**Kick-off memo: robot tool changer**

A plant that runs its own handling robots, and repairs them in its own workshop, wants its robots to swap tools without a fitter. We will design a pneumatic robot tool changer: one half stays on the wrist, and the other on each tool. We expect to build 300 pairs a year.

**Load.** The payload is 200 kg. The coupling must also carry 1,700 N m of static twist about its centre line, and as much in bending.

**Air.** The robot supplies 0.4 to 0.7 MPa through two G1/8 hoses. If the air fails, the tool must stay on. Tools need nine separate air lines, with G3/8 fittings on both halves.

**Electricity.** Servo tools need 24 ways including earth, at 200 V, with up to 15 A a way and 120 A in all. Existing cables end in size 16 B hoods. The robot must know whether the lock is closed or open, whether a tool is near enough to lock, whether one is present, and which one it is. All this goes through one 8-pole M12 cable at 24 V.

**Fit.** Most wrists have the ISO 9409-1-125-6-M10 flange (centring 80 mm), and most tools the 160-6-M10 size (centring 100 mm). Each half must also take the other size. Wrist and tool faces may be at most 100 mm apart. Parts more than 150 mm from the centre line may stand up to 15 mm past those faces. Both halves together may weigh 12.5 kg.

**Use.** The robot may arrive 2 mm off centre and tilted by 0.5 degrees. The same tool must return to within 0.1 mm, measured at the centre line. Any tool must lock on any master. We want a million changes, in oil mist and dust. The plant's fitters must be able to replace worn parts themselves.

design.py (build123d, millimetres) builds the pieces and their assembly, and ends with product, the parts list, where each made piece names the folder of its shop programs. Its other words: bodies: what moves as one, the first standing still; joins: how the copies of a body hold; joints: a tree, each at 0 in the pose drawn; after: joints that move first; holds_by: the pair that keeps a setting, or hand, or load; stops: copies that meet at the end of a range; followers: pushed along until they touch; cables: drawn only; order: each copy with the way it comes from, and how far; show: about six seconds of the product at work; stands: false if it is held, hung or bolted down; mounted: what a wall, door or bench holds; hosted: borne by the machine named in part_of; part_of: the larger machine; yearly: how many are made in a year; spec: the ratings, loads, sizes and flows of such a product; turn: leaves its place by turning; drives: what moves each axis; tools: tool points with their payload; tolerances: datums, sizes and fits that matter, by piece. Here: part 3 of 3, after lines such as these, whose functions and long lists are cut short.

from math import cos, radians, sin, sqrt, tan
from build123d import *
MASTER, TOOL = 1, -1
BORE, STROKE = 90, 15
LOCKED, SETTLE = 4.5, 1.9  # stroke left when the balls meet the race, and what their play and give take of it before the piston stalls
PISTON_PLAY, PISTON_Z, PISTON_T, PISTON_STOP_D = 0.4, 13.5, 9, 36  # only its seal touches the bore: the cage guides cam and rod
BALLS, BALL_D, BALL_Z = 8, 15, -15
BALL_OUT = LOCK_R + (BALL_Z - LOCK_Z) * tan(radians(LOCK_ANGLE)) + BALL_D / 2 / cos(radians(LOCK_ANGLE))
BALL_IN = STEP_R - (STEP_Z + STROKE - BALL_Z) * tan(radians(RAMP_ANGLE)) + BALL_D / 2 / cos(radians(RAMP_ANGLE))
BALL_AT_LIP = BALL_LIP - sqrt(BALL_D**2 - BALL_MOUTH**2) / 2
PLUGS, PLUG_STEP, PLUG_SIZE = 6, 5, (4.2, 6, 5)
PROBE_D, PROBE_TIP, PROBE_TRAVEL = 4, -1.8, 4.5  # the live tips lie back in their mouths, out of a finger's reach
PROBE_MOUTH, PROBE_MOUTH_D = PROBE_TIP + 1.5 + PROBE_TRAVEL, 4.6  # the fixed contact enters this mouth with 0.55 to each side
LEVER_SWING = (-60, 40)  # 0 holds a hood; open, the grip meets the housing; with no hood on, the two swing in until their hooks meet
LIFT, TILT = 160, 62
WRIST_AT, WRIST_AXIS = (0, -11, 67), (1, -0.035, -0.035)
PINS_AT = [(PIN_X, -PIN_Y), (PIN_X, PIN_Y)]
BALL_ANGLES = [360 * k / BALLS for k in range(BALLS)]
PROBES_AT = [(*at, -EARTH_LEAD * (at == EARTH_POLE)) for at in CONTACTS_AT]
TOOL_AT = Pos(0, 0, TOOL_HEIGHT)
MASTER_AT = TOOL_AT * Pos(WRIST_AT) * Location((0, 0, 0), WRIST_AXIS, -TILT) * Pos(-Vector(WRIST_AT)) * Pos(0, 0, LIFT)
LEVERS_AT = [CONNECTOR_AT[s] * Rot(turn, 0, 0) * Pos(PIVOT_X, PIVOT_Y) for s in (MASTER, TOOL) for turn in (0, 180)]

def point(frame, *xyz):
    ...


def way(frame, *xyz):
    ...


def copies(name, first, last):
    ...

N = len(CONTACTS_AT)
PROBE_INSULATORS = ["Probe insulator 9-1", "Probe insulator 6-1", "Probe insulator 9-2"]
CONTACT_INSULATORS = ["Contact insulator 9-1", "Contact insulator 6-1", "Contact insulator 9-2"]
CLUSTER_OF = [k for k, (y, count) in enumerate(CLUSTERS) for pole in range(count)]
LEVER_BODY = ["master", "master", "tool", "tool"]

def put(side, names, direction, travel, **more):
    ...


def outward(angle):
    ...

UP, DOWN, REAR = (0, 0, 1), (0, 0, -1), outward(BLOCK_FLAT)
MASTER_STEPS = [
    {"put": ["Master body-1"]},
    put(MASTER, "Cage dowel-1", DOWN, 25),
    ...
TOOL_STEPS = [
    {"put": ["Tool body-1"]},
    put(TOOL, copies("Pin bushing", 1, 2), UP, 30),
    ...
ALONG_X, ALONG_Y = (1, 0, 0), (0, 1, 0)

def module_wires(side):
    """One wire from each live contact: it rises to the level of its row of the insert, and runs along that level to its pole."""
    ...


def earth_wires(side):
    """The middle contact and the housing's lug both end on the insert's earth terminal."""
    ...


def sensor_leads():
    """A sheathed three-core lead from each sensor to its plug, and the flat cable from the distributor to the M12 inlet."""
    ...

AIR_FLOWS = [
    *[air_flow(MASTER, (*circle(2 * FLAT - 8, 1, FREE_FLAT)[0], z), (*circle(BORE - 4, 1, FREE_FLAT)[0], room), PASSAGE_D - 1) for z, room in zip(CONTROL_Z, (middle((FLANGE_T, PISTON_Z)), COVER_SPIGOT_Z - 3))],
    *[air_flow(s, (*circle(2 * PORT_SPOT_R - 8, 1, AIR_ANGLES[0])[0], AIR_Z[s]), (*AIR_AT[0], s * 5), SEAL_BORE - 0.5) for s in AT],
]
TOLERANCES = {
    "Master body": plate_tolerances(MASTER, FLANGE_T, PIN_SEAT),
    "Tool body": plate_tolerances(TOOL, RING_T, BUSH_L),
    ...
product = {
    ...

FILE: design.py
    "bodies": {
        "tool": ["Tool body-1"],
        "master": [
            "Master body-1", "Ball cage-1", "Cage dowel-1", *copies("Cage screw", 1, 12), "Rod seal-1", "Cage seal-1", "Cylinder cover-1", "Cover seal-1",
            *copies("Cover screw", 1, 6), "Locating pin-1", "Diamond pin-1", *copies("Pin screw", 1, 2), *copies("Air bushing", 1, 9), *copies("Mounting bolt", 1, 6), "Flange dowel-1",
            *copies("Ready switch", 1, 2), "Switch holder-1", "Holder screw-1", *copies("Piston switch", 1, 2), "Sensor block-1", "Reading head-1", "Reader nut-1",
            "Presence switch-1", *copies("Switch screw", 1, 2), "Lead grommet-1", "Sensor socket-1", "Sensor distributor-1", *copies("Sensor plug", 1, PLUGS),
            *copies("Distributor screw", 1, 2), *copies("Block screw", 1, 4), "Master housing-1", *copies("Module screw", 1, 2),
            "Earth lug-1", "Earth washer-1", "Earth screw-1", *copies("Stop washer", 1, 4), *copies("Insulator seal", 1, 3),
            *PROBE_INSULATORS, *copies("Sealing boot", 1, 3), *copies("Probe barrel", 1, N), *copies("Set screw", 1, 3), "Master gasket-1", "Master end plate-1",
            *copies("End plate screw", 1, 4), "Master connector-1", "Pin insert-1", "Earth terminal-1", *copies("Connector bolt", 1, 4), *copies("Connector nut", 1, 4),
        ],
        "piston": ["Piston-1", "Piston seal-1", "Ring magnet-1", "Cam-1", "Cam screw-1"],
        **{f"ball {k}": [f"Ball-{k}"] for k in range(1, BALLS + 1)},
        **{f"probe {k}": [f"Probe plunger-{k}"] for k in range(1, N + 1)},
        **{f"lever {k}": [f"Lever-{k}", f"Lever grip-{k}"] for k in range(1, 5)},
    },
    "joins": [
        *[[name, "Master body-1", "press"] for name in ["Cage dowel-1", "Flange dowel-1", "Locating pin-1", "Diamond pin-1", *copies("Air bushing", 1, 9)]],
        ["Lead grommet-1", "Sensor block-1", "press"],
        *[[name, "Tool body-1", "press"] for name in ["Ring dowel-1", *copies("Pin bushing", 1, 2)]],
        ["Ring magnet-1", "Piston-1", "glue"],
        *[[name, "Tool body-1", "glue"] for name in copies("Sensor target", 1, 2)],
        # These are screwed, and the glue is removable thread locker, which all other screws but the earth screws get too
        ["Cam screw-1", "Piston-1", "glue"],
        *[[name, "Switch holder-1", "glue"] for name in copies("Piston switch", 1, 2)],
        # The boots are stretched on; barrels and contacts are pressed in on their knurls
        *[[f"Sealing boot-{k + 1}", name, "press"] for k, name in enumerate(PROBE_INSULATORS)],
        *[[f"Probe barrel-{k + 1}", PROBE_INSULATORS[cluster], "press"] for k, cluster in enumerate(CLUSTER_OF)],
        *[[f"Fixed contact-{k + 1}", CONTACT_INSULATORS[cluster], "press"] for k, cluster in enumerate(CLUSTER_OF)],
    ],
    "joints": [
        # No joint of the changer: the robot's six axes level the master over the tool half and lower it, with the cam drawn back
        {
            "name": "approach", "type": "turn-slide", "on": "tool", "moves": "master", "at": point(TOOL_AT, *WRIST_AT), "axis": [0, 0, 1], "about": list(WRIST_AXIS),
            "range": {"slide": [-LIFT, 0], "turn": [0, TILT]}, "after": {"lock": STROKE, "approach.turn": TILT}, "hosted": True,
        },
        {"name": "lock", "type": "slide", "on": "master", "moves": "piston", "at": point(MASTER_AT, 0, 0, PISTON_Z), "axis": way(MASTER_AT, *UP), "range": [0, STROKE]},
        *[
            {
                "name": f"ball {k + 1}", "type": "slide", "on": "master", "moves": f"ball {k + 1}", "at": point(MASTER_AT * Rot(0, 0, angle), BALL_OUT, 0, BALL_Z),
                "axis": way(MASTER_AT, *outward(angle)), "range": [BALL_IN - BALL_OUT, BALL_AT_LIP - BALL_OUT],
            }
            for k, angle in enumerate(BALL_ANGLES)
        ],
        *[
            {"name": f"probe {k + 1}", "type": "slide", "on": "master", "moves": f"probe {k + 1}", "at": point(MASTER_AT, x, y, z + PROBE_MOUTH), "axis": way(MASTER_AT, *UP), "range": [0, PROBE_TRAVEL]}
            for k, (x, y, z) in enumerate(PROBES_AT)
        ],
        *[
            {
                "name": f"lever {k + 1}", "type": "hinge", "on": LEVER_BODY[k], "moves": f"lever {k + 1}", "at": point(place, 0, 0, 0), "axis": way(place, *UP),
                "range": list(LEVER_SWING), "holds_by": [f"Lever-{k + 1}", f"{LEVER_BODY[k].title()} connector-1"],
            }
            for k, place in enumerate(LEVERS_AT)
        ],
    ],
    "stops": [
        {"joint": "lock", "at": 0, "between": ["Piston-1", "Ball cage-1"]},
        {"joint": "lock", "at": STROKE, "between": ["Piston-1", "Cylinder cover-1"]},
    ],
    "followers": [
        # No spring bears on a ball: it stays out until the lock ring's mouth or race pushes it back onto the withdrawn cam
        *[{"joint": f"ball {k}", "between": [f"Ball-{k}", "Cam-1"], "toward": -1} for k in range(1, BALLS + 1)],
        # Each plunger is pushed out by the spring inside its bought probe
        *[{"joint": f"probe {k}", "between": [f"Probe plunger-{k}", f"Fixed contact-{k}"], "toward": -1} for k in range(1, N + 1)],
    ],
    # Bore 90 at 0.49 and 0.7 MPa; the 7 degree taper and the 45 degree race turn 3.1 kN into 25 kN of clamp before friction.
    # The balls bear on a plain cone, with 4.6 to 5.2 GPa after friction, and bed in by some microns: the cam is hard right through.
    # Without air they settle between locking taper and back taper, and the tool hangs 0.25 lower. To open, the cam must lift it
    #   0.13 up the back taper (480 N under 200 kg), and each jolt of the tool drives the cam back toward lock.
    # The payload hangs on the balls in the cage, not on the piston.
    "drives": [{"joint": "lock", "by": ["Master body-1", "Piston-1"], "rated": 3100, "peak": 4450, "speed": 50}],
    "tools": [{"on": "Ball cage-1", "at": point(MASTER_AT, 0, 0, 0), "payload_kg": 200}],
    # Air, 0.4 to 0.7 MPa from the robot's double-solenoid valve: G1/8 lock and unlock ports. An emergency stop leaves the valve at lock.
    #   The unlock solenoid is fed only through the stand's switch, in series with the robot's position output for that stand.
    # Pass-through, 200 V, 15 A a pole and 120 A in all, fused in the robot's cabinet and switched off before a change: pin insert of the master,
    #   23 wires of 1.5 mm2 (ETFE, 150 C, 600 V), spring probes, fixed contacts, 23 wires, socket insert of the tool half.
    # Earth, 1.5 mm2: the master's earth terminal, the leading middle probe, its contact, the tool half's earth terminal. Each terminal
    #   also has a wire to its housing's earth screw, on a bare spot. Each end plate is bonded to its housing by its four screws, in bare countersinks.
    # 24 V, 0.3 A from the robot's inputs, apart from the power module: the M12 inlet (plus, minus, six signals), the distributor, and a
    #   plugged lead each to the lock, unlock, presence and two ready switches and to the reading head.
    # Each wire in a module is 80 longer than drawn and folds in the wiring room, so that the end plate comes off wired
    "cables": [*module_wires(MASTER), *earth_wires(MASTER), *module_wires(TOOL), *earth_wires(TOOL), *sensor_leads()],
    "order": [*TOOL_STEPS, {"group": "master half", "steps": MASTER_STEPS}, put(TOOL, "@master half", UP, 100)],
    "show": [
        {"move": {"lock": STROKE}, "seconds": 0.8},
        {"move": {"approach.turn": TILT}, "seconds": 1.3},
        {"move": {"approach.slide": -LIFT}, "seconds": 1.5},
        {"move": {"lock": LOCKED}, "seconds": 0.7},
        {"move": {f"lever {k}": LEVER_SWING[1] for k in range(1, 5)}, "seconds": 0.5},
        {"move": {f"lever {k}": 0 for k in range(1, 5)}, "seconds": 0.5},
        {"move": {"lock": STROKE}, "seconds": 0.5},
        {"move": {"approach.slide": 0}, "seconds": 1},
    ],
    "tolerances": TOLERANCES,
    "stands": False,
    "mounted": ["Tool body-1", "Master body-1"],  # on the tool in its stand, and on the robot's flange
    "part_of": "industrial robot with its tool stand",
    "spec": {
        "grams": 11000,
        "flows": AIR_FLOWS,
        "mates": [["Master body-1", "PCD 125"], ["Master body-1", "PCD 160"], ["Tool body-1", "PCD 125"], ["Tool body-1", "PCD 160"], ["Master body-1", "G1/8"], ["Master body-1", "G3/8"], ["Tool body-1", "G3/8"]],
        "loads": [
            {"in": "Master body-1", "bar": 7},
            {"on": "Ball cage-1", "newtons": 36000, "way": way(MASTER_AT, *DOWN)},  # the clamp at 0.7 MPa
            {"on": "Lock ring-1", "newtons": 36000, "way": list(UP)},
            {"on": "Locating pin-1", "newtons": 11700, "way": way(MASTER_AT, *ALONG_X), "at": point(MASTER_AT, *PINS_AT[0], -7.5)},  # 1700 N m of twist
        ],
    },
}
